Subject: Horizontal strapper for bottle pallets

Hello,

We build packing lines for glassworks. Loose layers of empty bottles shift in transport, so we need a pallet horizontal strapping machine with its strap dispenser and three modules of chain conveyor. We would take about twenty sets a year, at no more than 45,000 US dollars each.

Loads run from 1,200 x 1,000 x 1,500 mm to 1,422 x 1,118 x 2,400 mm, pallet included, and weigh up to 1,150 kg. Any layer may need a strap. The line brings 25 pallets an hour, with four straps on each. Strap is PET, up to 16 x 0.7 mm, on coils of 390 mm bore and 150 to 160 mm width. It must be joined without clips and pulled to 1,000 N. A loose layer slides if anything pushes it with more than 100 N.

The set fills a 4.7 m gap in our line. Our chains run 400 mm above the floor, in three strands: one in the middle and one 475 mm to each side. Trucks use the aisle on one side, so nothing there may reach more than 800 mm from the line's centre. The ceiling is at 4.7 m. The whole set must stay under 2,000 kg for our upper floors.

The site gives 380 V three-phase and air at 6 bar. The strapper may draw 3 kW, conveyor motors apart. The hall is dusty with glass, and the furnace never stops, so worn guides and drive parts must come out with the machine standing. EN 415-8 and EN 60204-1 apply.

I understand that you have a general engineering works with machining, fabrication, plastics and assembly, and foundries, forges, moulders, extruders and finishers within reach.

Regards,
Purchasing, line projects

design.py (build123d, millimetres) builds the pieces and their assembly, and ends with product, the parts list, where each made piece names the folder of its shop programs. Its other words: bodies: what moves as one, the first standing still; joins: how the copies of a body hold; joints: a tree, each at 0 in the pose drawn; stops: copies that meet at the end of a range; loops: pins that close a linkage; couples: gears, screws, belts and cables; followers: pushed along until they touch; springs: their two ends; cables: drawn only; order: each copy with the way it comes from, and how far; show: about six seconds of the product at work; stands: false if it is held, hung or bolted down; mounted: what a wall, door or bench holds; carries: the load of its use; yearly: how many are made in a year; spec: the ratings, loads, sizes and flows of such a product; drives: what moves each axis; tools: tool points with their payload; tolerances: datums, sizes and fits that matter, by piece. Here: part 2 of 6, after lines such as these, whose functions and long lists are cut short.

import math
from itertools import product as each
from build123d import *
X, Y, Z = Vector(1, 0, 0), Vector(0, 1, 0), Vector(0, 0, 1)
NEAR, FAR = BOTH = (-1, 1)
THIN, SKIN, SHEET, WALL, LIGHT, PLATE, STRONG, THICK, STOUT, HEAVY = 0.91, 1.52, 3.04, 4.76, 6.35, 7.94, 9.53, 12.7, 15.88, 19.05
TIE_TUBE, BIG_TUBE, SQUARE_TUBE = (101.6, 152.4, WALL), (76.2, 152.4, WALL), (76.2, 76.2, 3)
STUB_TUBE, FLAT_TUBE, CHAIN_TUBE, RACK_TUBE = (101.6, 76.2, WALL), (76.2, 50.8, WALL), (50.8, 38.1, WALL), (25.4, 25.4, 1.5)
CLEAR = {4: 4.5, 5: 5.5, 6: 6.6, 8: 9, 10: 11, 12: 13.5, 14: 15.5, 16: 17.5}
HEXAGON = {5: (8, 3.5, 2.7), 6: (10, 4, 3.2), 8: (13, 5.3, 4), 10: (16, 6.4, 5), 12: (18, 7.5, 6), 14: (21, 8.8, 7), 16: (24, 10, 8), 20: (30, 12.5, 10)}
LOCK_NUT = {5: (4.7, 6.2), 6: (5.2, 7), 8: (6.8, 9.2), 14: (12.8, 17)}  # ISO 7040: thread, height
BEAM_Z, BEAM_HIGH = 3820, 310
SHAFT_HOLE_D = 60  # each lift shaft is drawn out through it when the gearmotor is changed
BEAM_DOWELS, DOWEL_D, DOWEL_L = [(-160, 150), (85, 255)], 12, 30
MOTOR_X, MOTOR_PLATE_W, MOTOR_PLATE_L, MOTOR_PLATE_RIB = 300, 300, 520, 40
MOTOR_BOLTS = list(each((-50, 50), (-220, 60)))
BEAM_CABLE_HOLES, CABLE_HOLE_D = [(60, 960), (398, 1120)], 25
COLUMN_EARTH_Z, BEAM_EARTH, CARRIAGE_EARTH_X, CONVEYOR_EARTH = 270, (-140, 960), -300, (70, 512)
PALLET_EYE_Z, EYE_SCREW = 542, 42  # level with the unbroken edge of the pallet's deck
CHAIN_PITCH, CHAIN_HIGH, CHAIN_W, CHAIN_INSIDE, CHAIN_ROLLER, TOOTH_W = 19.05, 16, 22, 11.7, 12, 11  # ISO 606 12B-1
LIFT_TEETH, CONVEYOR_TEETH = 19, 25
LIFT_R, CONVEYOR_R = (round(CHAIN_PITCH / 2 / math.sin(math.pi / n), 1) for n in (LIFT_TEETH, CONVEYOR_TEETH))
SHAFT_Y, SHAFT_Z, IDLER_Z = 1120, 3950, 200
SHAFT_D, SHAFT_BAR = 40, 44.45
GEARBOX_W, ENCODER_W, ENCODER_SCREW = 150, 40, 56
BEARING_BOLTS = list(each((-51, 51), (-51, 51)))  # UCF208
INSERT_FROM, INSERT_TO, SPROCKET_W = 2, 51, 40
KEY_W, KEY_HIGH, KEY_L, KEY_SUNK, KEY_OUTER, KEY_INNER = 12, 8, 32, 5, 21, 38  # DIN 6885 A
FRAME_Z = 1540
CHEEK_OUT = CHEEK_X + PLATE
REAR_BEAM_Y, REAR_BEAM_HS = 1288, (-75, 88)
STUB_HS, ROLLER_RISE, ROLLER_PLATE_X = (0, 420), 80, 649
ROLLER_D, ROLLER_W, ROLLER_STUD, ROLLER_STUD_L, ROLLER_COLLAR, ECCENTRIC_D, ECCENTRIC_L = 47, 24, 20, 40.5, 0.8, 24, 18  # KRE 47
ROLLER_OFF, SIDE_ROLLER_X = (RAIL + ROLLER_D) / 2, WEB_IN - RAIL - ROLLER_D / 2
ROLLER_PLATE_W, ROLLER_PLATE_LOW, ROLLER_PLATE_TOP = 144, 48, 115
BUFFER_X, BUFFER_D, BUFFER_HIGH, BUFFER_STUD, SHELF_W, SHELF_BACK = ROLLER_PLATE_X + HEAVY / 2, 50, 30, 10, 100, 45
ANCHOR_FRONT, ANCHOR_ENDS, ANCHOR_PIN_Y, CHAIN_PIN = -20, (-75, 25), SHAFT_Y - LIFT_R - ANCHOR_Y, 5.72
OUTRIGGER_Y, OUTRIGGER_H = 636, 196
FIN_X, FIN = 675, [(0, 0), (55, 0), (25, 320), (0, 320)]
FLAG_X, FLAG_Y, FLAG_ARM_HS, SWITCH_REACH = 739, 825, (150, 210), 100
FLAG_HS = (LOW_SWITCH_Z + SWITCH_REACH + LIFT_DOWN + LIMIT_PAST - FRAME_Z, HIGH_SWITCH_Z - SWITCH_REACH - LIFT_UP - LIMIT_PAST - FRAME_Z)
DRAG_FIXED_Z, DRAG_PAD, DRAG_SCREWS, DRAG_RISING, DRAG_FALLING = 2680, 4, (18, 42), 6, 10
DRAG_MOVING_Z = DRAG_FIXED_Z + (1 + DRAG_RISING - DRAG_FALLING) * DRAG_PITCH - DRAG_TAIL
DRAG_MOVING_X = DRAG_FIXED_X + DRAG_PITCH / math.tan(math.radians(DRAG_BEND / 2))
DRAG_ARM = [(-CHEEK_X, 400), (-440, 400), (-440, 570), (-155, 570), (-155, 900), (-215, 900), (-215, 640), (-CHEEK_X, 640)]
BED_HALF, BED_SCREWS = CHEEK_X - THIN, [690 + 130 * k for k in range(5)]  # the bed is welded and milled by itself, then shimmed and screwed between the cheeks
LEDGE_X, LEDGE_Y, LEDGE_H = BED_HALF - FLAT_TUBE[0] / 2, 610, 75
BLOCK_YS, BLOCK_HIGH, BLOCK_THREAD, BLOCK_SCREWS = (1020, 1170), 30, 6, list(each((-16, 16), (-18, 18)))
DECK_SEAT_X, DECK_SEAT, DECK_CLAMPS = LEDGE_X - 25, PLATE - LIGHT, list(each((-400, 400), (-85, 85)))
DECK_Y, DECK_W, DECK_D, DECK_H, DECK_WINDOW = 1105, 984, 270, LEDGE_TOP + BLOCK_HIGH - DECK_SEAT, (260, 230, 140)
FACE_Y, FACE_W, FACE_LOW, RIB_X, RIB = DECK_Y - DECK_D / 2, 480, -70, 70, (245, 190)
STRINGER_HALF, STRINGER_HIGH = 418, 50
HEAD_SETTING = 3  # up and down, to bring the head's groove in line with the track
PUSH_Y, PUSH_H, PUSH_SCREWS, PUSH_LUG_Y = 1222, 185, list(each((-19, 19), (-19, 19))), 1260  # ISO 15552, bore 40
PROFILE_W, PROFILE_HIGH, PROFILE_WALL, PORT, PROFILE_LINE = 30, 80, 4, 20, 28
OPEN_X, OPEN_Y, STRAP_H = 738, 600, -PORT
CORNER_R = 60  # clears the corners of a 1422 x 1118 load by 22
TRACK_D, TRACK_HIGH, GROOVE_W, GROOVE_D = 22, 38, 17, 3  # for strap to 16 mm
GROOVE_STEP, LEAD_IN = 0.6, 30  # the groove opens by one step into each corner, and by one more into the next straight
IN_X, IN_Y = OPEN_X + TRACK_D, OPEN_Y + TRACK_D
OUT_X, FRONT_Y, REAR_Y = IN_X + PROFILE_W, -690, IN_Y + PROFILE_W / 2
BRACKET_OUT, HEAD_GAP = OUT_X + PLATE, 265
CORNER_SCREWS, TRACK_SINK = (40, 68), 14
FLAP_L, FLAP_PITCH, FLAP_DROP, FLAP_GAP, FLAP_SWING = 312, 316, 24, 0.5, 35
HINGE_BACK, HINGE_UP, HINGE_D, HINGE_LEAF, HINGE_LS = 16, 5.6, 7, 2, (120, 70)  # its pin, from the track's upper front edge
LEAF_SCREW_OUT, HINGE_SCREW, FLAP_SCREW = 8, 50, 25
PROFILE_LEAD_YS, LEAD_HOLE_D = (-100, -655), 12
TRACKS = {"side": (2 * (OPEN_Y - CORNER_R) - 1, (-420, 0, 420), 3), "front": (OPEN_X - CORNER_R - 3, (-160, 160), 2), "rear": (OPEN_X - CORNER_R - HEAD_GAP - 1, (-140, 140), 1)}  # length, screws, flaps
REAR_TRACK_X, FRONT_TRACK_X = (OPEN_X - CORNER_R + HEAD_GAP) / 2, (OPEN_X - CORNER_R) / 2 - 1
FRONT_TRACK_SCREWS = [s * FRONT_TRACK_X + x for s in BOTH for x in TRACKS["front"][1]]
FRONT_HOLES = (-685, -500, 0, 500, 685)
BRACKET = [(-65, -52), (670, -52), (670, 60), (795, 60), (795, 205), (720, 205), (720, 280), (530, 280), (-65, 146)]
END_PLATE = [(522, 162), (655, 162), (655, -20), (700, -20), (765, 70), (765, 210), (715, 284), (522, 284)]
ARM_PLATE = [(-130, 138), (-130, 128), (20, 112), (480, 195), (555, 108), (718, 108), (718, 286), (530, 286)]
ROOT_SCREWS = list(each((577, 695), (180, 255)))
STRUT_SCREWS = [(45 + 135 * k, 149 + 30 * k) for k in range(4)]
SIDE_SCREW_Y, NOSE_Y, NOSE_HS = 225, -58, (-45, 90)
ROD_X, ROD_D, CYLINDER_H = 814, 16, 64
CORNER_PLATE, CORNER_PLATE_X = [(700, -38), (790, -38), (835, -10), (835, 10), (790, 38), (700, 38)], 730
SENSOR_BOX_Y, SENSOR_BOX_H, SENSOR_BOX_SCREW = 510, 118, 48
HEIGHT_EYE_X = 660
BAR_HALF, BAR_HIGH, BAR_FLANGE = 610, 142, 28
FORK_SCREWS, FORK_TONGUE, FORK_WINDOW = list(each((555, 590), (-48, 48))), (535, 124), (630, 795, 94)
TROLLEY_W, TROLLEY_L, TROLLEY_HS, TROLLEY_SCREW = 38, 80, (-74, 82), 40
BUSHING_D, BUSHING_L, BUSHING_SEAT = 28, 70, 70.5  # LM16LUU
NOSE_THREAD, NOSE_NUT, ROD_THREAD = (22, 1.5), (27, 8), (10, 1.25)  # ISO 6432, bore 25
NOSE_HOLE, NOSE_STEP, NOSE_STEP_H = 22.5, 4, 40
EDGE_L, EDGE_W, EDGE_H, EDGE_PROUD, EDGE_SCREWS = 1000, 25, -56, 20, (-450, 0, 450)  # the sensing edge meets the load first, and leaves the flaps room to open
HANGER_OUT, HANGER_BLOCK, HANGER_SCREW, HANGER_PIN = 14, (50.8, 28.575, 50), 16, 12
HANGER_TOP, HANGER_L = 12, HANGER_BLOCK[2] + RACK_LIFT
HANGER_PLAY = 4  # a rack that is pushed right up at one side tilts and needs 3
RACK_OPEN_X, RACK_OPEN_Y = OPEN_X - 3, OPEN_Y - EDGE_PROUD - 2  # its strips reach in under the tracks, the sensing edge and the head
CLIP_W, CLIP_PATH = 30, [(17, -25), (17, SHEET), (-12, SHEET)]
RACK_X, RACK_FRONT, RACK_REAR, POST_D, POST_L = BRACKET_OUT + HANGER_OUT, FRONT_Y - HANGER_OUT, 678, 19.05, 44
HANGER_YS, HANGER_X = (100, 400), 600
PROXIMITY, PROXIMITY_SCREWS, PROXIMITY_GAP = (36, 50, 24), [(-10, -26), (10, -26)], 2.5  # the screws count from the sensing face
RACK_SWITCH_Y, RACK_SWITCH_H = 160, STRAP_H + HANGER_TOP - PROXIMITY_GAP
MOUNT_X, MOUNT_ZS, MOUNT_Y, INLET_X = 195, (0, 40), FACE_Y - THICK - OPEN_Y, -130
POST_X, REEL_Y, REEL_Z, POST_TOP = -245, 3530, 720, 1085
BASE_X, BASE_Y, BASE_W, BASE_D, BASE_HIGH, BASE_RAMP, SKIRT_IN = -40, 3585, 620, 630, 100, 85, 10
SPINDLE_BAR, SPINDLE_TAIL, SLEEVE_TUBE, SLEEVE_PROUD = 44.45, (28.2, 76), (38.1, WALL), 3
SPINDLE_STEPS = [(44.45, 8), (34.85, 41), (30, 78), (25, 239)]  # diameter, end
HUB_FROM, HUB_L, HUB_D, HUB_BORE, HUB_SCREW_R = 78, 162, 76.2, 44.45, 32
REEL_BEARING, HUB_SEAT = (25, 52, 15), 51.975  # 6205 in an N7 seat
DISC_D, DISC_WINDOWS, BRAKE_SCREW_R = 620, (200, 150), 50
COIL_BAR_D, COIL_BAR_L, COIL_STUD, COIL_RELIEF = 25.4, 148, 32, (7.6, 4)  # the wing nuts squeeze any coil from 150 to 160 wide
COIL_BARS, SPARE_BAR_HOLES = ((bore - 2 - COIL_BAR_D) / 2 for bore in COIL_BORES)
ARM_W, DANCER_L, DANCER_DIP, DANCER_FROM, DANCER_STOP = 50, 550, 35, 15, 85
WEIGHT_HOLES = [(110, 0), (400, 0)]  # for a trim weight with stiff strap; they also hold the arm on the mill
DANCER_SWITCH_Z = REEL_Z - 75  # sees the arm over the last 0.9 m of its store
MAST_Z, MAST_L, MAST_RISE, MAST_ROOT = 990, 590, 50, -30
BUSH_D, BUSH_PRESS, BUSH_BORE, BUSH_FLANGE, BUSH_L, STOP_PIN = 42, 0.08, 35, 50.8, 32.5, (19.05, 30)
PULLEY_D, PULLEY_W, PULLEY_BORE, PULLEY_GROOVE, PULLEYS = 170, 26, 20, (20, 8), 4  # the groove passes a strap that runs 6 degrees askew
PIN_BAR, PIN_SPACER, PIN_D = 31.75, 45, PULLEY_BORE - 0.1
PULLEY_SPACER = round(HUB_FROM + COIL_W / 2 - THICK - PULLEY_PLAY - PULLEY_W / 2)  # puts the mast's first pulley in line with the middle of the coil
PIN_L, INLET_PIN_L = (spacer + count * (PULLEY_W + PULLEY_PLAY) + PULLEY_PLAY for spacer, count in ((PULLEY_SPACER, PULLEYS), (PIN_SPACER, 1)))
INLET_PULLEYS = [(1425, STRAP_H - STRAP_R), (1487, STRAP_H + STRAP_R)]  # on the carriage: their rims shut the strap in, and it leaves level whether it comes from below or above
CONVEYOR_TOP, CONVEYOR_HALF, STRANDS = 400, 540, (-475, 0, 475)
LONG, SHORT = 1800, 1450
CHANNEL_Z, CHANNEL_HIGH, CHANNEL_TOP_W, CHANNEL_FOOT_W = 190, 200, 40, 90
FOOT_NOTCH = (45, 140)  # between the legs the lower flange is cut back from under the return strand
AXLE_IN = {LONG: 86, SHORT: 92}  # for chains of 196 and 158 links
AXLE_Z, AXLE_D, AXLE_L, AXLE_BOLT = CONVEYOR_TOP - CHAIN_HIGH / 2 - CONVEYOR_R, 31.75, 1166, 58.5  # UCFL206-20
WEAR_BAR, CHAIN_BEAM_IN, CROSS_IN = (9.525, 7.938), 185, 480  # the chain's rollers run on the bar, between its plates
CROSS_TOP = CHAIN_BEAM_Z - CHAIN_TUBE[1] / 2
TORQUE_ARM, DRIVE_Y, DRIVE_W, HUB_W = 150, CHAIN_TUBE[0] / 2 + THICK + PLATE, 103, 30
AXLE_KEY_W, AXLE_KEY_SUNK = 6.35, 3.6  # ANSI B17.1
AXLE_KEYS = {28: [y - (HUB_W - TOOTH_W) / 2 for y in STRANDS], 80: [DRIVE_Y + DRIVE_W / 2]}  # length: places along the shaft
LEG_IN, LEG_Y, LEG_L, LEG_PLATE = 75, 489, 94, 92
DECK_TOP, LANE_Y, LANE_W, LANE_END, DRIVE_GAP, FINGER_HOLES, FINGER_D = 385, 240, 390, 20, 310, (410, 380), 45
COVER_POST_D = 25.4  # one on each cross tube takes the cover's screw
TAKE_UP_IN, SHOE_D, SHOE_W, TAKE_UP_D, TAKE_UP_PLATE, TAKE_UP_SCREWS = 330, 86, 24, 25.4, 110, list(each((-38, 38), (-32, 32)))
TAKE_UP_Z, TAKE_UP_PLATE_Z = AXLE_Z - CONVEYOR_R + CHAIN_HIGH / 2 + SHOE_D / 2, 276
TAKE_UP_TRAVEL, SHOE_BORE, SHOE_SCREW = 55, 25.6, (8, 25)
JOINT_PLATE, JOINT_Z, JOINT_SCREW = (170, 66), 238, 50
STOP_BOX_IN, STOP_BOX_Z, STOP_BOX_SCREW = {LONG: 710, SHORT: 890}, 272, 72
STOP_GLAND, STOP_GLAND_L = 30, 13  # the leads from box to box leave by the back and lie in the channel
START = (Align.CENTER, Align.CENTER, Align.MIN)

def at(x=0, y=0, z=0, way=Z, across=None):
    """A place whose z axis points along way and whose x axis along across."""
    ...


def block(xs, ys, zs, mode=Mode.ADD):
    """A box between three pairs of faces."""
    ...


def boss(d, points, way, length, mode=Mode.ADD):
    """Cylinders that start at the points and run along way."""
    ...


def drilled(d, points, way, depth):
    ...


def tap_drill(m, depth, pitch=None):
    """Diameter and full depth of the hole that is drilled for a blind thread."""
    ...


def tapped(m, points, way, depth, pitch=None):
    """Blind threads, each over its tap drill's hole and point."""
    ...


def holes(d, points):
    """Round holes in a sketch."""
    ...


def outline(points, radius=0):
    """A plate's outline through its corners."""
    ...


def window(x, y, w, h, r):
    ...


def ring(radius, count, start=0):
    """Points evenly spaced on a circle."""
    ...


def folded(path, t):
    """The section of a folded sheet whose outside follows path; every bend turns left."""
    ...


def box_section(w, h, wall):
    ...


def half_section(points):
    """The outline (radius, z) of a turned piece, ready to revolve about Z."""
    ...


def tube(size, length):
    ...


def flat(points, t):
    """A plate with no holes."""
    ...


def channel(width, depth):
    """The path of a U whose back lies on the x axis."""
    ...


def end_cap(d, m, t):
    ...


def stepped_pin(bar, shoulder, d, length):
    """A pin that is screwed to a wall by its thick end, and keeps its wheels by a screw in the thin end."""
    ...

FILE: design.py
def make_bed_shim():
    with BuildPart() as shim:
        with BuildSketch():
            with Locations(((BED_SCREWS[0] + BED_SCREWS[-1]) / 2, 0)):
                RectangleRounded(BED_SCREWS[-1] - BED_SCREWS[0] + 40, 30, 4)
            holes(CLEAR[10], [(y, 0) for y in BED_SCREWS])
        extrude(amount=THIN)
    return shim.part


def make_roller_stub():
    return tube(STUB_TUBE, ROLLER_PLATE_X - CHEEK_OUT)


def make_roller_plate():
    with BuildPart() as plate:
        with BuildSketch():
            with Locations((0, (ROLLER_PLATE_TOP - ROLLER_PLATE_LOW) / 2)):
                RectangleRounded(ROLLER_PLATE_W, ROLLER_PLATE_TOP + ROLLER_PLATE_LOW, 15)
            holes(ECCENTRIC_D, [(k * ROLLER_OFF, ROLLER_RISE) for k in BOTH])
        extrude(amount=HEAVY)
    return plate.part


def make_side_roller_lug():
    step, tube_face, plate_face = ROLLER_PLATE_X - SIDE_ROLLER_X, ROLLER_RISE - STUB_TUBE[1] / 2, ROLLER_RISE - ROLLER_PLATE_LOW
    with BuildPart() as lug:
        with BuildSketch():
            outline([(-15, -30), (10, -30), (20, -15), (20, plate_face), (step, plate_face), (step, tube_face), (-60, tube_face), (-30, -15)])
            holes(ECCENTRIC_D, [(0, 0)])
        extrude(amount=HEAVY)
    return lug.part


def make_outrigger():
    return tube(BIG_TUBE, OUT_X - THICK - CHEEK_OUT)


def make_arm_plate():
    with BuildPart() as plate:
        with BuildSketch():
            outline(ARM_PLATE, 4)
            holes(12, ROOT_SCREWS)
            holes(10, STRUT_SCREWS)
        extrude(amount=THICK)
    return plate.part


def make_warning_fin():
    return flat(FIN, THICK)


def make_switch_flag():
    root, (low, high), (under, top) = OUTRIGGER_Y + BIG_TUBE[0] / 2, FLAG_HS, FLAG_ARM_HS
    return flat([(root, top), (root, under), (FLAG_Y - 70, under), (FLAG_Y - 70, low), (FLAG_Y, low), (FLAG_Y, high), (FLAG_Y - 40, high), (FLAG_Y - 40, top)], PLATE)


def make_drag_chain_arm():
    with BuildPart() as arm:
        with BuildSketch():
            outline(DRAG_ARM, 4)
            holes(CLEAR[6], [(DRAG_MOVING_X, DRAG_MOVING_Z + z - FRAME_Z) for z in DRAG_SCREWS])
        extrude(amount=THICK)
    return arm.part


def make_push_lug():
    foot = PUSH_H - REAR_BEAM_HS[1] - SQUARE_TUBE[1] / 2
    with BuildPart() as lug:
        with BuildSketch():
            outline([(-45, -foot), (45, -foot), (20, 22), (-20, 22)])
            holes(CLEAR[12], [(0, 0)])
        extrude(amount=PLATE)
    return lug.part


def make_inlet_bracket():
    ((y, h), (back, up)), root, beam = INLET_PULLEYS, REAR_BEAM_Y + SQUARE_TUBE[0] / 2, REAR_BEAM_HS[0]
    with BuildPart() as bracket:
        with BuildSketch():
            outline([(root, beam - 30), (y + 22, h - 24), (back + 24, up), (back + 24, up + 22), (back - 20, up + 22), (y - 20, beam + 30), (root, beam + 30)])
            holes(CLEAR[12], INLET_PULLEYS)
        extrude(amount=THICK)
    return bracket.part


def make_inlet_pin():
    return stepped_pin(PIN_BAR, PIN_SPACER, PIN_D, INLET_PIN_L)


# ---------------------------------------------------------------- head slide

def make_slide_deck():
    with BuildPart() as deck:
        with BuildSketch():
            RectangleRounded(DECK_W, DECK_D, 8)
            for side in BOTH:
                window(side * DECK_WINDOW[0], 0, *DECK_WINDOW[1:], 30)
            holes(6, [(s * LEDGE_X + x, y - DECK_Y + v) for s in BOTH for y in BLOCK_YS for x, v in BLOCK_SCREWS])
            holes(CLEAR[6], DECK_CLAMPS)
        extrude(amount=PLATE)
        for side in BOTH:
            block((side * DECK_SEAT_X, side * DECK_W / 2), (-DECK_D / 2, DECK_D / 2), (0, DECK_SEAT), Mode.SUBTRACT)
    return deck.part


def make_slide_face():
    """Its wings carry the head's weight out to the rail blocks."""
    wing = DECK_H - STRINGER_HIGH
    edge = [(FACE_W / 2, FACE_LOW), (FACE_W / 2, wing), (STRINGER_HALF, wing), (STRINGER_HALF, DECK_H + PLATE)]
    with BuildPart() as face:
        with BuildSketch():
            outline(edge + [(-x, h) for x, h in edge[::-1]], 6)
            with Locations(*((s * MOUNT_X, STRAP_H + z) for s in BOTH for z in MOUNT_ZS)):
                SlotCenterToCenter(2 * HEAD_SETTING, CLEAR[12], rotation=90, mode=Mode.SUBTRACT)
            holes(40, [(INLET_X, STRAP_H)])
        extrude(amount=THICK)
    return face.part


def make_slide_rib():
    deep, high = RIB
    return flat([(0, -10), (10, 0), (deep - 10, 0), (deep, -10), (deep, 5 - STRINGER_HIGH), (20, -high), (0, -high)], PLATE)


def make_slide_stringer():
    return flat([(-STRINGER_HALF, 0), (STRINGER_HALF, 0), (STRINGER_HALF, -STRINGER_HIGH), (-STRINGER_HALF, -STRINGER_HIGH)], PLATE)


def make_cylinder_bracket():
    foot = PUSH_H - DECK_H - PLATE
    with BuildPart() as bracket:
        with BuildSketch():
            outline([(-55, -foot), (55, -foot), (32, 32), (-32, 32)])
            holes(35.5, [(0, 0)])
            holes(CLEAR[6], PUSH_SCREWS)
        extrude(amount=PLATE)
    return bracket.part


# ---------------------------------------------------------------- track frame

NOSE_SCREW_Y = NOSE_Y + HEAVY / 2


def make_root_bracket():
    with BuildPart() as bracket:
        with BuildSketch():
            outline(BRACKET, 5)
            holes(CLEAR[12], ROOT_SCREWS)
            holes(CLEAR[10], STRUT_SCREWS)
            holes(CLEAR[8], list(each((NOSE_SCREW_Y, SIDE_SCREW_Y, REAR_Y), (-PORT, PORT))))
            holes(6, [(y + k * HANGER_SCREW, STRAP_H) for y in HANGER_YS for k in BOTH])
            holes(5, [(RACK_SWITCH_Y + y, RACK_SWITCH_H + h) for y, h in PROXIMITY_SCREWS] + [(SENSOR_BOX_Y + k * SENSOR_BOX_SCREW, SENSOR_BOX_H) for k in BOTH])
        extrude(amount=PLATE)
    return bracket.part


def make_root_end_plate():
    with BuildPart() as plate:
        with BuildSketch() as sketch:
            outline(END_PLATE)
            fillet(sketch.vertices().group_by(Axis.X)[-1], 100)
            holes(CLEAR[12], ROOT_SCREWS)
        extrude(amount=PLATE)
    return plate.part


def profile_section():
    """The frame's extrusion: three voids, two screw ports for M8, and two lines along each face."""
    void, half = PROFILE_W - 2 * PROFILE_WALL, PROFILE_HIGH / 2 - PROFILE_WALL
    with BuildSketch() as section:
        RectangleRounded(PROFILE_W, PROFILE_HIGH, 2)
        window(0, 0, void, 2 * (PORT - 7), 3)
        for k in BOTH:
            window(0, k * (half + PORT + 7) / 2, void, half - PORT - 7, 3)
        holes(tap_drill(8, 0)[0], [(0, -PORT), (0, PORT)])
        with GridLocations(PROFILE_W, 2 * PROFILE_LINE, 2, 2):
            Rectangle(3, 3, mode=Mode.SUBTRACT)
    return section.sketch


PORTS, PORT_THREAD = [(0, -PORT, 0), (0, PORT, 0)], 20


def make_side_profile():
    """From the front end back. Its holes go right through, so that it serves on both sides."""
    def spots(ys, hs):
        return [(-PROFILE_W / 2, h, y - FRONT_Y) for y in ys for h in hs]

    with BuildPart() as profile:
        extrude(profile_section(), IN_Y - FRONT_Y - 0.5)
        drilled(8, PORTS, Z, PORT_THREAD)
        drilled(8, spots((NOSE_SCREW_Y, SIDE_SCREW_Y), (-PORT, PORT)), X, PROFILE_W)
        drilled(6, spots(TRACKS["side"][1], [STRAP_H]), X, PROFILE_W)
        drilled(CLEAR[6], spots([CORNER_R - OPEN_Y - v for v in CORNER_SCREWS], [STRAP_H]), X, PROFILE_W)
        drilled(LEAD_HOLE_D, [(0, PROFILE_HIGH / 2, y - FRONT_Y) for y in PROFILE_LEAD_YS], -Y, PROFILE_HIGH / 2)
    return profile.part


def make_rear_profile():
    """From the bracket inward."""
    with BuildPart() as profile:
        extrude(profile_section(), OUT_X - HEAD_GAP)
        drilled(8, PORTS, Z, PORT_THREAD)
        drilled(6, [(-PROFILE_W / 2, STRAP_H, OUT_X - REAR_TRACK_X + v) for v in TRACKS["rear"][1]], X, PROFILE_W)
        drilled(CLEAR[6], [(-PROFILE_W / 2, STRAP_H, OUT_X - OPEN_X + CORNER_R - v) for v in CORNER_SCREWS], X, PROFILE_W)
    return profile.part


def make_front_profile():
    with BuildPart() as profile:
        extrude(profile_section(), IN_X - 0.5, both=True)
        drilled(8, [(-PROFILE_W / 2, k * PORT, s * CORNER_PLATE_X) for s in BOTH for k in BOTH], X, PROFILE_W)
        drilled(14, [(-PROFILE_W / 2, 0, x) for x in FRONT_HOLES], X, PROFILE_WALL)
        drilled(6, [(-PROFILE_W / 2, STRAP_H, s * HANGER_X + k * HANGER_SCREW) for s in BOTH for k in BOTH], X, PROFILE_W)
        drilled(4, [(0, PROFILE_HIGH / 2, HEIGHT_EYE_X + k * EYE_SCREW) for k in BOTH], -Y, PROFILE_WALL)
    return profile.part


def track_section():
    """The strap runs in the groove at x = 0."""
    half, groove = TRACK_HIGH / 2, GROOVE_W / 2
    with BuildSketch() as section:
        outline([(0, -half), (TRACK_D, -half), (TRACK_D, half), (0, half), (0, groove), (GROOVE_D, groove), (GROOVE_D, -groove), (0, -groove)])
    return section.sketch


def flap_spots(count):
    return [(k - (count - 1) / 2) * FLAP_PITCH for k in range(count)]


def track(length, screws, flaps):
    """The strap runs toward +Z, and enters by a flared mouth."""
    with BuildPart() as part:
        extrude(track_section(), length / 2, both=True)
        for z, flare in ((0, 2 * GROOVE_STEP), (LEAD_IN, 0)):
            with BuildSketch(Plane.XY.offset(z - length / 2)):
                Rectangle(2 * (GROOVE_D + flare), GROOVE_W + 2 * flare)
        loft(ruled=True, mode=Mode.SUBTRACT)
        with Locations(*(at(GROOVE_D, 0, z, -X) for z in screws)):
            CounterSinkHole(CLEAR[6] / 2, TRACK_SINK / 2, TRACK_D, 90)
        tapped(4, [(HINGE_BACK - LEAF_SCREW_OUT, TRACK_HIGH / 2, z + k * HINGE_SCREW) for z in flap_spots(flaps) for k in BOTH], -Y, 9)
    return part.part


def make_side_track():
    return track(*TRACKS["side"])


def make_front_track():
    return track(*TRACKS["front"])


def make_rear_track():
    return track(*TRACKS["rear"])


FLAP_FRONT, FLAP_TOP = -HINGE_BACK - FLAP_GAP - THIN, HINGE_D / 2 + THIN
FLAP_PATH = [(-2, FLAP_TOP), (FLAP_FRONT, FLAP_TOP), (FLAP_FRONT, -HINGE_UP - FLAP_DROP)]
FLAP_HOLES = [(-LEAF_SCREW_OUT, HINGE_D / 2, k * FLAP_SCREW) for k in BOTH]


def make_track_flap():
    """About its hinge's pin. It covers the groove until the strap, pulled back, swings it open."""
    with BuildPart() as flap:
        extrude(folded(FLAP_PATH, THIN), FLAP_L / 2, both=True)
        drilled(CLEAR[4], FLAP_HOLES, Y, THIN)
    return flap.part


def make_track_corner():
    size = CORNER_R + TRACK_D
    with BuildPart() as corner:
        Box(size, size, TRACK_HIGH, align=(Align.MIN, Align.MIN, Align.CENTER))
        Cylinder(CORNER_R, TRACK_HIGH, mode=Mode.SUBTRACT)
        Cylinder(CORNER_R + GROOVE_D + GROOVE_STEP, GROOVE_W + 2 * GROOVE_STEP, mode=Mode.SUBTRACT)
        tapped(6, [(size, y, 0) for y in CORNER_SCREWS], -X, 12)
    return corner.part


def make_corner_plate():
    with BuildPart() as plate:
        with BuildSketch():
            outline(CORNER_PLATE, 6)
            holes(CLEAR[8], [*each((CORNER_PLATE_X, IN_X + PROFILE_W / 2), (-PORT, PORT)), (ROD_X, 0)])
        extrude(amount=PLATE)
    return plate.part


NOSE_W = 38
NOSE_IN = BRACKET_OUT - ROD_X


def make_nose_bracket():
    """Holds the guide rod's end, and in its thinner tongue the cylinder's M22 x 1.5 nose with its nut (ISO 6432)."""
    with BuildPart() as bracket:
        with BuildSketch():
            with Locations((NOSE_IN + NOSE_W / 2, sum(NOSE_HS) / 2)):
                RectangleRounded(NOSE_W, NOSE_HS[1] - NOSE_HS[0], 3)
            holes(CLEAR[8], [(0, 0)])
            holes(NOSE_HOLE, [(0, CYLINDER_H)])
        extrude(amount=HEAVY)
        for z in (0, HEAVY - NOSE_STEP):
            block((NOSE_IN, NOSE_IN + NOSE_W), (NOSE_STEP_H, NOSE_HS[1]), (z, z + NOSE_STEP), Mode.SUBTRACT)
        drilled(CLEAR[8], [(NOSE_IN, k * PORT, HEAVY / 2) for k in BOTH], X, NOSE_W)
    return bracket.part


# ---------------------------------------------------------------- guide bar

BAR_PATH = channel(BAR_HIGH, BAR_FLANGE)


def make_guide_bar():
    with BuildPart() as bar:
        extrude(folded(BAR_PATH, SHEET), BAR_HALF, both=True)
        drilled(CLEAR[6], [(STRAP_H, 0, x) for x in FRONT_TRACK_SCREWS] + [(h, 0, s * x) for s in BOTH for x, h in FORK_SCREWS], Y, SHEET)
        drilled(CLEAR[6], [(EDGE_H, 0, x) for x in EDGE_SCREWS], Y, SHEET)
    return bar.part


def make_guide_fork():
    (root, tongue), (inner, outer, high), end, half = FORK_TONGUE, FORK_WINDOW, ROD_X + TROLLEY_W / 2, BAR_HIGH / 2
    edge = [(root, tongue / 2), (BAR_HALF + 1, tongue / 2), (BAR_HALF + 1, half), (end, half)]
    with BuildPart() as fork:
        with BuildSketch():
            outline(edge + [(x, -h) for x, h in edge[::-1]], 3)
            window((inner + outer) / 2, 0, outer - inner, high, 4)
            holes(CLEAR[6], FORK_SCREWS)
            holes(ROD_D + 2, [(ROD_X, 0)])
            holes(CLEAR[8], [(ROD_X, k * TROLLEY_SCREW) for k in BOTH])
        extrude(amount=PLATE)
    return fork.part


def make_trolley():
    """The ball bushing goes in from the front against a shoulder, and the fork shuts it in."""
    with BuildPart() as trolley:
        with BuildSketch():
            with Locations((0, sum(TROLLEY_HS) / 2)):
                Rectangle(TROLLEY_W, TROLLEY_HS[1] - TROLLEY_HS[0])
        extrude(amount=-TROLLEY_L)
        drilled(ROD_D + 2, [(0, 0, 0)], -Z, TROLLEY_L)
        drilled(BUSHING_D, [(0, 0, 0)], -Z, BUSHING_SEAT)
        chamfer(trolley.edges().filter_by(GeomType.CIRCLE).sort_by(Axis.Z)[-1], 0.5)
        tapped(8, [(0, k * TROLLEY_SCREW, 0) for k in BOTH], -Z, 15)
        tapped(ROD_THREAD[0], [(0, CYLINDER_H, -TROLLEY_L)], Z, 19, ROD_THREAD[1])
    return trolley.part


# ---------------------------------------------------------------- safety rack

def rack_tube(length):
    """Mitred at both ends; length is that of its middle line."""
    with BuildPart() as part:
        extrude(box_section(*RACK_TUBE), length / 2 + RACK_TUBE[0], both=True)
        for k in BOTH:
            split(bisect_by=Plane((0, 0, k * length / 2), z_dir=(1, 0, -k)), keep=Keep.TOP)
    return part.part


def make_rack_side():
    return rack_tube(RACK_REAR - RACK_FRONT)


def make_rack_end():
    return rack_tube(2 * RACK_X)


RACK_INSIDE = RACK_X - RACK_TUBE[0] / 2


def rack_strip(half, inner, tube_line):
    """Level, from the rack's opening out to the tube."""
    outer = tube_line - RACK_TUBE[0] / 2
    return flat([(inner, -half), (outer, -half), (outer, half), (inner, half)], SKIN)


def make_rack_side_strip():
    return rack_strip(RACK_OPEN_Y - 1, RACK_OPEN_X, RACK_X)


def make_rack_front_strip():
    return rack_strip(RACK_INSIDE - 1, RACK_OPEN_Y, -RACK_FRONT)


def make_rack_rear_strip():
    return rack_strip(RACK_INSIDE - 1, RACK_OPEN_Y, RACK_REAR)


def make_rack_clip():
    with BuildPart() as clip:
        extrude(folded(CLIP_PATH, SHEET), CLIP_W / 2, both=True)
    return clip.part


def make_rack_post():
    """From its top down: the thin length slides in the guide, and the shoulder ends the lift."""
    pin, r = HANGER_PIN / 2, POST_D / 2
    with BuildPart() as post:
        revolve(half_section([(0, 0), (pin - 0.5, 0), (pin, -0.5), (pin, -HANGER_L), (r, -HANGER_L), (r, -HANGER_L - POST_L), (0, -HANGER_L - POST_L)]), Axis.Z)
        tapped(6, [(0, 0, 0)], -Z, 13)
    return post.part


def make_rack_flag():
    """Lies over the switch while the rack hangs free; the bracket's face keeps it from turning."""
    reach, half = RACK_SWITCH_Y + PROXIMITY[0] / 2 - HANGER_YS[0], PROXIMITY[2] / 2
    with BuildPart() as flag:
        with BuildSketch():
            with Locations(((reach - half) / 2, 0)):
                RectangleRounded(reach + half, 2 * half, 5)
            holes(CLEAR[6], [(0, 0)])
        extrude(amount=WALL)
    return flag.part


def make_hanger_guide():
    wide, deep, high = HANGER_BLOCK
    with BuildPart() as guide:
        block((-wide / 2, wide / 2), (HANGER_TOP - high, HANGER_TOP), (0, deep))
        drilled(CLEAR[6], [(k * HANGER_SCREW, 0, 0) for k in BOTH], Z, deep)
        drilled(HANGER_PIN + HANGER_PLAY, [(0, HANGER_TOP, HANGER_OUT)], -Y, high)
    return guide.part


# ---------------------------------------------------------------- dispenser

BASE_PATH = [(-BASE_W / 2 - BASE_RAMP, BASE_RAMP), (-BASE_W / 2, 0), (BASE_W / 2, 0), (BASE_W / 2 + BASE_RAMP, BASE_RAMP)]


def make_dispenser_base():
    with BuildPart() as base:
        extrude(folded(BASE_PATH, WALL), BASE_D / 2, both=True)
    return base.part


SKIRT_PATH = [(0, BASE_HIGH - WALL), (0, 0), (70, 0)]


def make_dispenser_skirt():
    with BuildPart() as skirt:
        extrude(folded(SKIRT_PATH, WALL), BASE_W / 2 - SKIRT_IN, both=True)
        drilled(CLEAR[12], [(48, 0, k * 240) for k in BOTH], Y, WALL)  # for the site's M12 floor anchors
    return skirt.part


def along(angle, distance, aside=0):
    """(y, z) of a point on an arm that points toward the machine and rises by angle; aside is above its line."""
    c, s = math.cos(math.radians(angle)), math.sin(math.radians(angle))
    return -distance * c + aside * s, distance * s + aside * c


def make_dispenser_post():
    face = BIG_TUBE[0] / 2
    with BuildPart() as post:
        extrude(box_section(*BIG_TUBE), POST_TOP - BASE_HIGH)
        drilled(SLEEVE_TUBE[0] + 0.4, [(face, 0, REEL_Z - BASE_HIGH)], -X, BIG_TUBE[0])
        drilled(5, [(face + DANCER_FROM - PROXIMITY_GAP + x, -BIG_TUBE[1] / 2, DANCER_SWITCH_Z - BASE_HIGH + z) for z, x in PROXIMITY_SCREWS], Y, WALL)
    return post.part


def round_tube(d, wall, length):
    with BuildPart() as piece:
        with BuildSketch():
            Circle(d / 2)
            holes(d - 2 * wall, [(0, 0)])
        extrude(amount=length)
    return piece.part


def make_spindle_sleeve():
    return round_tube(*SLEEVE_TUBE, BIG_TUBE[0] + 2 * SLEEVE_PROUD)


def make_post_cap():
    with BuildPart() as cap:
        with BuildSketch():
            RectangleRounded(BIG_TUBE[0], BIG_TUBE[1] + 10, 2 * WALL)
        extrude(amount=WALL)
    return cap.part


def make_dancer_stop():
    with BuildPart() as pin:
        Cylinder(STOP_PIN[0] / 2, STOP_PIN[1], align=START)
    return pin.part


def make_reel_spindle():
    tail, long = SPINDLE_TAIL[0] / 2, SPINDLE_TAIL[1]
    points, start = [(0, -long), (tail - 1, -long), (tail, 1 - long), (tail, SLEEVE_PROUD)], SLEEVE_PROUD
    for d, end in SPINDLE_STEPS:
        points += [(d / 2, start), (d / 2, end - 0.5), (d / 2 - 0.5, end)]
        start = end
    with BuildPart() as spindle:
        revolve(half_section(points + [(0, start)]), Axis.Z)
        tapped(12, [(0, 0, -long)], Z, 24)
        tapped(10, [(0, 0, start)], -Z, 20)
    return spindle.part


def make_reel_hub():
    seat, bore, wide = HUB_SEAT / 2, HUB_BORE / 2, REEL_BEARING[2]
    mouth = [(HUB_D / 2, 0), (seat + 0.5, 0), (seat, 0.5), (seat, wide), (bore, wide)]
    with BuildPart() as hub:
        revolve(half_section(mouth + [(r, HUB_L - z) for r, z in mouth[::-1]]), Axis.Z)
        tapped(6, [(x, y, 0) for x, y in ring(HUB_SCREW_R, 3)], Z, 13)
    return hub.part


SPACER_TUBE = (31.75, 3)


def make_bearing_spacer():
    return round_tube(*SPACER_TUBE, HUB_L - 2 * REEL_BEARING[2])


def make_reel_end_cap():
    return end_cap(32, 10, PLATE)


def reel_disc(*patterns):
    with BuildPart() as disc:
        with BuildSketch():
            Circle(DISC_D / 2)
            holes(DISC_WINDOWS[1], ring(DISC_WINDOWS[0], 6))
            holes(CLEAR[10], ring(COIL_BARS, 3, 90) + ring(SPARE_BAR_HOLES, 3, 30))
            for d, points in patterns:
                holes(d, points)
        extrude(amount=WALL)
    return disc.part


def make_inner_reel_disc():
    return reel_disc((HUB_BORE, [(0, 0)]), (CLEAR[6], ring(HUB_SCREW_R, 3)), (CLEAR[6], ring(BRAKE_SCREW_R, 2, 90)))


def make_outer_reel_disc():
    return reel_disc((HUB_D + 0.8, [(0, 0)]))


def make_coil_bar():
    r, neck, thread, end = COIL_BAR_D / 2, COIL_RELIEF[0] / 2, COIL_BAR_L + COIL_RELIEF[1], COIL_BAR_L + COIL_STUD
    with BuildPart() as bar:
        revolve(half_section([(0, 0), (r, 0), (r, COIL_BAR_L), (neck, COIL_BAR_L), (neck, thread), (5, thread), (5, end - 1), (4, end), (0, end)]), Axis.Z)
        tapped(10, [(0, 0, 0)], Z, 20)
    return bar.part


def make_dancer_arm():
    with BuildPart() as arm:
        with BuildSketch():
            SlotCenterPoint((DANCER_L / 2, 0), (0, 0), ARM_W)
            Circle(38)
            holes(BUSH_D, [(0, 0)])
            holes(CLEAR[12], [(DANCER_L, 0)])
            holes(CLEAR[6], WEIGHT_HOLES)
        extrude(amount=THICK)
    return arm.part


BUSH_COLLAR = DANCER_FROM - SPINDLE_STEPS[0][1]


def make_dancer_bush():
    r, bore = (BUSH_D + BUSH_PRESS) / 2, BUSH_BORE / 2
    with BuildPart() as bush:
        revolve(half_section([(bore + 0.5, 0), (BUSH_FLANGE / 2, 0), (BUSH_FLANGE / 2, BUSH_COLLAR), (r, BUSH_COLLAR), (r, BUSH_L - 1), (r - 0.5, BUSH_L), (bore, BUSH_L), (bore, 0.5)]), Axis.Z)
    return bush.part


def make_pulley_mast():
    with BuildPart() as mast:
        with BuildSketch():
            SlotCenterPoint(((MAST_L + MAST_ROOT) / 2, 0), (MAST_L, 0), ARM_W)
            holes(CLEAR[12], [(MAST_L, 0)])
        extrude(amount=THICK)
    return mast.part


def make_pulley_pin():
    return stepped_pin(PIN_BAR, PULLEY_SPACER, PIN_D, PIN_L)


def make_strap_pulley():
    (wide, deep), r, bore = PULLEY_GROOVE, PULLEY_D / 2, PULLEY_BORE / 2
    half = [(bore, 0), (r - 1, 0), (r, 1), (r, (PULLEY_W - wide) / 2), (r - deep, (PULLEY_W - wide) / 2)]
    with BuildPart() as pulley:
        revolve(half_section(half + [(v, PULLEY_W - z) for v, z in half[::-1]]), Axis.Z)
    return pulley.part


# ---------------------------------------------------------------- conveyor

def side_channel_path(side):
    path = [(CHANNEL_TOP_W, CHANNEL_HIGH), (0, CHANNEL_HIGH), (0, 0), (CHANNEL_FOOT_W, 0)]
    return path if side == NEAR else [(-x, y) for x, y in path[::-1]]


def side_channel(side, length):
    """From the module's driven end."""
    def spots(points):
        return [(0, z - CHANNEL_Z, x) for x, z in points]

    inward, axles = X * -side, (AXLE_IN[length], length - AXLE_IN[length])
    with BuildPart() as part:
        extrude(folded(side_channel_path(side), WALL), length)
        block((-side * FOOT_NOTCH[0], -side * CHANNEL_FOOT_W), (0, WALL), (FOOT_NOTCH[1], length - FOOT_NOTCH[1]), Mode.SUBTRACT)
        drilled(42, spots((x, AXLE_Z) for x in axles), inward, WALL)
        drilled(CLEAR[14], spots((x + k * AXLE_BOLT, AXLE_Z) for x in axles for k in BOTH), inward, WALL)
        drilled(CLEAR[8], spots([(JOINT_SCREW, JOINT_Z), (length - JOINT_SCREW, JOINT_Z)] + [(TAKE_UP_IN + x, TAKE_UP_PLATE_Z + z) for x, z in TAKE_UP_SCREWS]), inward, WALL)
        with BuildSketch(Plane(spots([(TAKE_UP_IN, TAKE_UP_Z - TAKE_UP_TRAVEL / 2)])[0], x_dir=Y, z_dir=inward)):
            SlotCenterToCenter(TAKE_UP_TRAVEL, TAKE_UP_D + 2)
        extrude(amount=WALL, mode=Mode.SUBTRACT)
        if side == NEAR:
            drilled(5, spots((STOP_BOX_IN[length] + k * STOP_BOX_SCREW, STOP_BOX_Z) for k in BOTH), inward, WALL)
            drilled(22, spots((STOP_BOX_IN[length] + k * STOP_GLAND, STOP_BOX_Z) for k in BOTH), inward, WALL)
        else:
            drilled(5, [(CONVEYOR_EARTH[1] - CONVEYOR_HALF, 0, axles[0] + CONVEYOR_EARTH[0])], Y, WALL)
    return part.part


def make_long_near_channel():
    return side_channel(NEAR, LONG)


def make_long_far_channel():
    return side_channel(FAR, LONG)


def make_short_near_channel():
    return side_channel(NEAR, SHORT)


def make_short_far_channel():
    return side_channel(FAR, SHORT)

def chain_beam(length):
    return tube(CHAIN_TUBE, length - 2 * CHAIN_BEAM_IN)


def make_long_chain_beam():
    return chain_beam(LONG)


def make_short_chain_beam():
    return chain_beam(SHORT)


def make_torque_pad():
    with BuildPart() as pad:
        with BuildSketch():
            RectangleRounded(40, 30, 4)
            holes(10, [(0, 0)])
        extrude(amount=THICK)
    return pad.part


def wear_bar(length):
    with BuildPart() as bar:
        Box(*WEAR_BAR, length - 2 * CHAIN_BEAM_IN, align=START)
    return bar.part


def make_long_wear_bar():
    return wear_bar(LONG)


def make_short_wear_bar():
    return wear_bar(SHORT)


def make_cross_tube():
    return tube(FLAT_TUBE, 2 * (CONVEYOR_HALF - WALL))


def make_conveyor_leg():
    return tube(SQUARE_TUBE, LEG_L)


def make_leg_plate():
    with BuildPart() as plate:
        with BuildSketch():
            RectangleRounded(LEG_PLATE, LEG_PLATE, 8)
            holes(20, [(0, 0)])
        extrude(amount=HEAVY)
    return plate.part


def make_conveyor_shaft():
    with BuildPart() as shaft:
        Cylinder(AXLE_D / 2, AXLE_L)
        with BuildSketch(Plane.YZ.offset(AXLE_D / 2 - AXLE_KEY_SUNK)):
            for length, places in AXLE_KEYS.items():
                with Locations(*((0, z) for z in places)):
                    SlotOverall(length, AXLE_KEY_W, rotation=90)
        extrude(amount=AXLE_KEY_SUNK, mode=Mode.SUBTRACT)
    return shaft.part


LANE_PATH = channel(LANE_W, DECK_TOP - CROSS_TOP)


def lane_cover(length, start):
    """From the module's driven end; the far lane stays open over the gearmotor."""
    with BuildPart() as cover:
        extrude(folded(LANE_PATH, SHEET), length - start - LANE_END)
        drilled(FINGER_D, [(0, 0, x - start) for x in (FINGER_HOLES[0], length - FINGER_HOLES[1])], Y, SHEET)
        drilled(CLEAR[10], [(0, 0, x - start) for x in (CROSS_IN, length - CROSS_IN)], Y, SHEET)
    return cover.part


def make_long_near_cover():
    return lane_cover(LONG, LANE_END)


def make_long_far_cover():
    return lane_cover(LONG, DRIVE_GAP)


def make_short_near_cover():
    return lane_cover(SHORT, LANE_END)


def make_short_far_cover():
    return lane_cover(SHORT, DRIVE_GAP)


def make_cover_post():
    high = DECK_TOP - SHEET - CROSS_TOP
    with BuildPart() as post:
        Cylinder(COVER_POST_D / 2, high, align=START)
        tapped(8, [(0, 0, high)], -Z, 16)
    return post.part


def make_take_up_bar():
    with BuildPart() as bar:
        Cylinder(TAKE_UP_D / 2, 2 * CONVEYOR_HALF)
        for k in BOTH:
            tapped(12, [(0, 0, k * CONVEYOR_HALF)], Z * -k, 24)
    return bar.part


def make_take_up_shoe():
    with BuildPart() as shoe:
        Cylinder(SHOE_D / 2, SHOE_W)
        Hole(SHOE_BORE / 2)
        chamfer(shoe.edges().filter_by(GeomType.CIRCLE).group_by(Axis.Z)[-1], 1)
        drilled(SHOE_SCREW[0], [(0, 0, 0)], -X, SHOE_D)
    return shoe.part


def make_take_up_plate():
    with BuildPart() as plate:
        with BuildSketch():
            RectangleRounded(TAKE_UP_PLATE, TAKE_UP_PLATE, 10)
            holes(CLEAR[8], TAKE_UP_SCREWS)
            with Locations((0, TAKE_UP_Z - TAKE_UP_TRAVEL / 2 - TAKE_UP_PLATE_Z)):
                SlotCenterToCenter(TAKE_UP_TRAVEL, CLEAR[12], rotation=90, mode=Mode.SUBTRACT)
        extrude(amount=WALL)
    return plate.part


def make_joint_plate():
    with BuildPart() as plate:
        with BuildSketch():
            RectangleRounded(*JOINT_PLATE, 5)
            holes(CLEAR[8] + 1, [(k * JOINT_SCREW, 0) for k in BOTH])
        extrude(amount=WALL)
    return plate.part


# ---------------------------------------------------------------- standard parts

def shank(m, length):
    return [(0, -length), (m / 2 - 0.6, -length), (m / 2, 0.6 - length)]


def socket(across, top, depth):
    with BuildSketch(Plane.XY.offset(top)) as key:
        RegularPolygon(across / 2, 6, major_radius=False)
    extrude(key.sketch, -depth, mode=Mode.SUBTRACT)


def hexagon(across, low, high):
    with BuildSketch(Plane.XY.offset(low)) as flats:
        RegularPolygon(across / 2, 6, major_radius=False)
    extrude(flats.sketch, high)


def make_cap_screw(m, length):
    head, key = {4: (7, 3), 5: (8.5, 4), 6: (10, 5), 8: (13, 6), 10: (16, 8), 12: (18, 10)}[m]  # ISO 4762
    with BuildPart() as screw:
        revolve(half_section([*shank(m, length), (m / 2, 0), (head / 2, 0), (head / 2, 0.9 * m), (head / 2 - 0.09 * m, m), (0, m)]), Axis.Z)
        socket(key, m, 0.55 * m)
    return screw.part


def make_button_screw(m, length):
    head, key = {4: (7.6, 2.5), 5: (9.5, 3), 6: (10.5, 4), 8: (14, 5), 10: (17.5, 6)}[m]  # ISO 7380
    with BuildPart() as screw:
        revolve(half_section([*shank(m, length), (m / 2, 0), (head / 2, 0), (head / 2, 0.08 * m), (0.45 * head, 0.22 * m), (0.22 * head, 0.55 * m), (0, 0.55 * m)]), Axis.Z)
        socket(key, 0.55 * m, 0.35 * m)
    return screw.part


def make_countersunk_screw(m, length):
    with BuildPart() as screw:  # ISO 10642
        revolve(half_section([*shank(m, length), (m / 2, -0.62 * m), (1.12 * m, 0), (0, 0)]), Axis.Z)
        socket(2 * m / 3, 0, 0.4 * m)
    return screw.part


def make_bolt(m, length):
    with BuildPart() as bolt:  # ISO 4017
        revolve(half_section([*shank(m, length), (m / 2, 0), (0, 0)]), Axis.Z)
        hexagon(HEXAGON[m][0], 0, HEXAGON[m][1])
    return bolt.part


def make_thin_nut(m):
    with BuildPart() as nut:  # ISO 4035
        hexagon(HEXAGON[m][0], 0, HEXAGON[m][2])
        Hole(m / 2)
    return nut.part


def make_lock_nut(m):
    across, (thread, high) = HEXAGON[m][0], LOCK_NUT[m]
    with BuildPart() as nut:
        hexagon(across, 0, thread)
        with Locations((0, 0, thread)):
            Cone(0.47 * across, 0.4 * across, high - thread, align=START)
        Hole(m / 2)
    return nut.part


def make_set_screw(m, length):
    with BuildPart() as screw:  # ISO 4026
        revolve(half_section([*shank(m, length), (m / 2, 0), (0, 0)]), Axis.Z)
        socket(m / 2, 0, m / 2)
    return screw.part


def make_ring(bore, outside, wide):
    """A washer or a plain wheel."""
    with BuildPart() as part:
        Cylinder(outside / 2, wide, align=START)
        Hole(bore / 2)
    return part.part


def make_wing_nut():
    with BuildPart() as nut:  # DIN 315, M10
        Cone(10, 8, 13, align=START)
        with BuildSketch(Plane.XZ):
            outline([(7, 2), (25, 17), (25, 23), (17, 26), (7, 12)])
            mirror(about=Plane.YZ)
        extrude(amount=2, both=True)
        Hole(5)
    return nut.part


def make_dowel():
    with BuildPart() as dowel:  # ISO 2338, m6 in H7 holes
        Cylinder(DOWEL_D / 2, DOWEL_L, align=START)
        chamfer(dowel.edges().filter_by(GeomType.CIRCLE), 1.2)
    return dowel.part


def make_key(wide, long, high=KEY_HIGH):
    with BuildPart() as key:
        with BuildSketch():
            SlotOverall(long, wide)
        extrude(amount=high)
    return key.part


def make_levelling_foot():
    with BuildPart() as foot:
        revolve(half_section([(0, 0), (60, 0), (60, 8), (20, 22), (10, 22), (10, 140), (0, 140)]), Axis.Z)
        hexagon(30, 22, 16)
        hexagon(30, CHANNEL_Z - LEG_L - HEAVY - 10, 10)
        drilled(CLEAR[10], [(0, k * 48, 0) for k in BOTH], Z, 22)  # for the site's floor anchors
    return foot.part


def make_buffer():
    with BuildPart() as buffer:
        Cylinder(BUFFER_D / 2, BUFFER_HIGH, align=START)
        boss(BUFFER_STUD, [(0, 0, 0)], -Z, 12)
    return buffer.part


def make_grommet(hole=CABLE_HOLE_D, bore=16, wall=WALL, sleeve=0):
    r = hole / 2
    with BuildPart() as grommet:
        revolve(half_section([(bore / 2, 3), (r + 3, 3), (r + 3, 0), (r, 0), (r, -wall), (r + 1.5, -wall), (r, -wall - 3), (bore / 2, -wall - 3)]), Axis.Z)
        if sleeve:
            boss(hole - 1, [(0, 0, 0)], -Z, sleeve)
            Hole(bore / 2)
    return grommet.part


def make_flap_hinge():
    """The fixed leaf with its knuckles and pin. The closing spring round the pin is not drawn"""
    half, gap = HINGE_LS[0] / 2, HINGE_LS[1] / 2 + 0.2
    with BuildPart() as leaf:
        block((2 - HINGE_BACK, 5.5), (-HINGE_UP, HINGE_LEAF - HINGE_UP), (-half, half))
        for k in BOTH:
            block((-HINGE_D / 2, HINGE_D / 2), (-HINGE_UP, 0), (k * gap, k * (gap + 7)))
            boss(HINGE_D, [(0, 0, k * gap)], Z * k, 7)
        Cylinder(1.5, 2 * gap)
        drilled(CLEAR[4], [(-LEAF_SCREW_OUT, -HINGE_UP, k * HINGE_SCREW) for k in BOTH], Y, HINGE_LEAF)
    return leaf.part


def make_flap_hinge_leaf():
    """Shut, its lip stands on the fixed leaf; open, its heel does."""
    tip, top, floor = 2.5 - HINGE_BACK, HINGE_D / 2, HINGE_LEAF - HINGE_UP
    with BuildPart() as leaf:
        with BuildSketch():
            outline([(0, top), (tip, top), (tip, floor), (tip + HINGE_LEAF, floor), (tip + HINGE_LEAF, top - HINGE_LEAF), (0, top - HINGE_LEAF)])
            Circle(top)
            Rectangle(4, -floor, rotation=FLAP_SWING, align=(Align.MIN, Align.MAX))
            holes(3.1, [(0, 0)])
        extrude(amount=HINGE_LS[1] / 2, both=True)
        drilled(4, FLAP_HOLES, -Y, HINGE_LEAF)
    return leaf.part


def make_blanking_plug():
    r = SHAFT_HOLE_D / 2
    with BuildPart() as plug:
        revolve(half_section([(0, 2), (r + 3, 2), (r + 3, 0), (r, 0), (r, -WALL), (r + 1.5, -WALL), (r, -WALL - 3), (r - 4, -WALL - 3), (r - 4, 0), (0, 0)]), Axis.Z)
    return plug.part


# ---------------------------------------------------------------- bought drive parts

def keyway(bore, wide, angle=0):
    """A hub's keyway to DIN 6885, toward +X or turned from there."""
    with Locations(Rot(0, 0, angle)):
        Box(bore / 2 + 3.3, wide, 4 * GEARBOX_W, align=(Align.MIN, Align.CENTER, Align.CENTER), mode=Mode.SUBTRACT)


def sprocket(teeth, radius, bore, hub=0, wide=0, key=()):
    """The teeth lie about z = 0 and the hub runs toward +Z. The keyway is in line with a roller's seat, so that sprockets which face each other are in phase."""
    phase = key[1] if key else 0
    with BuildPart() as part:
        with BuildSketch():
            Circle(radius + 5)
            holes(12.2, ring(radius, teeth, phase))
            holes(17, ring(radius + 5, teeth, phase))
        extrude(amount=TOOTH_W / 2, both=True)
        if hub:
            boss(hub, [(0, 0, 0)], Z, wide - TOOTH_W / 2)
        Hole(bore / 2)
        if key:
            keyway(bore, *key)
    return part.part


def make_lift_sprocket():
    return sprocket(LIFT_TEETH, LIFT_R, SHAFT_D, 80, SPROCKET_W, (KEY_W, 90))


def make_idler_sprocket():
    return sprocket(LIFT_TEETH, LIFT_R, 32.1)


def make_conveyor_sprocket():
    return sprocket(CONVEYOR_TEETH, CONVEYOR_R, AXLE_D, 80, HUB_W, (AXLE_KEY_W, 0))


def make_chain(centres, radius, rollers=True):
    """A closed loop about two wheels on the x axis."""
    gaps = 2 * int((centres / 2 - 45) / CHAIN_PITCH) + 1
    with BuildPart() as chain:
        with BuildSketch():
            SlotCenterToCenter(centres, 2 * radius + CHAIN_HIGH)
            SlotCenterToCenter(centres, 2 * radius - CHAIN_HIGH, mode=Mode.SUBTRACT)
        extrude(amount=CHAIN_W / 2, both=True)
        with GridLocations(centres, 0, 2, 1):
            Cylinder(radius + 5, CHAIN_INSIDE, mode=Mode.SUBTRACT)
        with BuildSketch():
            SlotCenterToCenter(centres, 2 * radius - CHAIN_ROLLER)
        extrude(amount=CHAIN_INSIDE / 2, both=True, mode=Mode.SUBTRACT)
        with GridLocations(CHAIN_PITCH, 0, gaps if rollers else 1, 1):
            Box(7 if rollers else gaps * CHAIN_PITCH, 3 * radius, CHAIN_INSIDE, mode=Mode.SUBTRACT)
    return chain.part


def make_chain_connecting_link():
    """From the anchor's pin along X to the chain's last roller."""
    half = CHAIN_INSIDE / 2 - 0.05
    with BuildPart() as link:
        with BuildSketch():
            SlotCenterPoint((CHAIN_PITCH / 2, 0), (0, 0), CHAIN_HIGH)
        extrude(amount=half, both=True)
        Box(4 * CHAIN_PITCH, 2 * CHAIN_HIGH, STRONG + 0.1, mode=Mode.SUBTRACT)
        boss(CHAIN_PIN, [(0, 0, -half)], Z, 2 * half)
        boss(CHAIN_ROLLER, [(CHAIN_PITCH, 0, -half)], Z, 2 * half)
    return link.part


def make_square_flange_unit():
    with BuildPart() as unit:
        with BuildSketch():
            RectangleRounded(130, 130, 14)
            holes(16, BEARING_BOLTS)
        extrude(amount=15)
        Cone(54, 48, 36, align=START)
        Hole(53.1 / 2)
    return unit.part


def make_oval_flange_unit():
    with BuildPart() as unit:
        with BuildSketch():
            outline([(-AXLE_BOLT - 15, -12), (0, -42), (AXLE_BOLT + 15, -12), (AXLE_BOLT + 15, 12), (0, 42), (-AXLE_BOLT - 15, 12)], 12)
            holes(16, [(k * AXLE_BOLT, 0) for k in BOTH])
        extrude(amount=13)
        Cone(38, 34, 31, align=START)
        Hole(44.6 / 2)
    return unit.part


def finned_motor(place, d, length, cowl):
    """A motor's ribbed frame and its fan cowl, along the z axis of place."""
    with BuildSketch(Plane(place)) as frame:
        Circle(d / 2 - 10)
        with PolarLocations(d / 2 - 8, 16, 11.25):
            Rectangle(14, 4)
    extrude(frame.sketch, length)
    with Locations(place * Pos(0, 0, length)):
        Cylinder(d / 2, cowl, align=START)


LIFT_MOTOR_Y = BEAM_CABLE_HOLES[0][1] - SHAFT_Y


def make_lift_gearmotor():
    half, gland = GEARBOX_W / 2, BEAM_CABLE_HOLES[0][0] - MOTOR_X
    with BuildPart() as motor:
        block((-half, half), (-255, 95), (BEAM_Z - SHAFT_Z, 100))
        fillet(motor.edges().filter_by(Axis.X).group_by(Axis.Z)[-1], 60)
        finned_motor(at(-half, LIFT_MOTOR_Y, 0, -X), 170, 260, 170)
        block((gland - 55, gland + 55), (LIFT_MOTOR_Y - 50, LIFT_MOTOR_Y + 50), (50, 125))
        boss(24, [(gland, LIFT_MOTOR_Y, 125)], Z, 20)
        drilled(60.1, [(-half, 0, 0)], X, GEARBOX_W)
        drilled(12, [(x, y, BEAM_Z - SHAFT_Z) for x, y in MOTOR_BOLTS], Z, 25)
        drilled(5, [(half, k * ENCODER_SCREW, 0) for k in BOTH], -X, 12)
    return motor.part


def make_lift_gearmotor_output():
    with BuildPart() as output:
        Cylinder(30, GEARBOX_W)
        Hole(SHAFT_D / 2)
        keyway(SHAFT_D, KEY_W, 90)
    return output.part
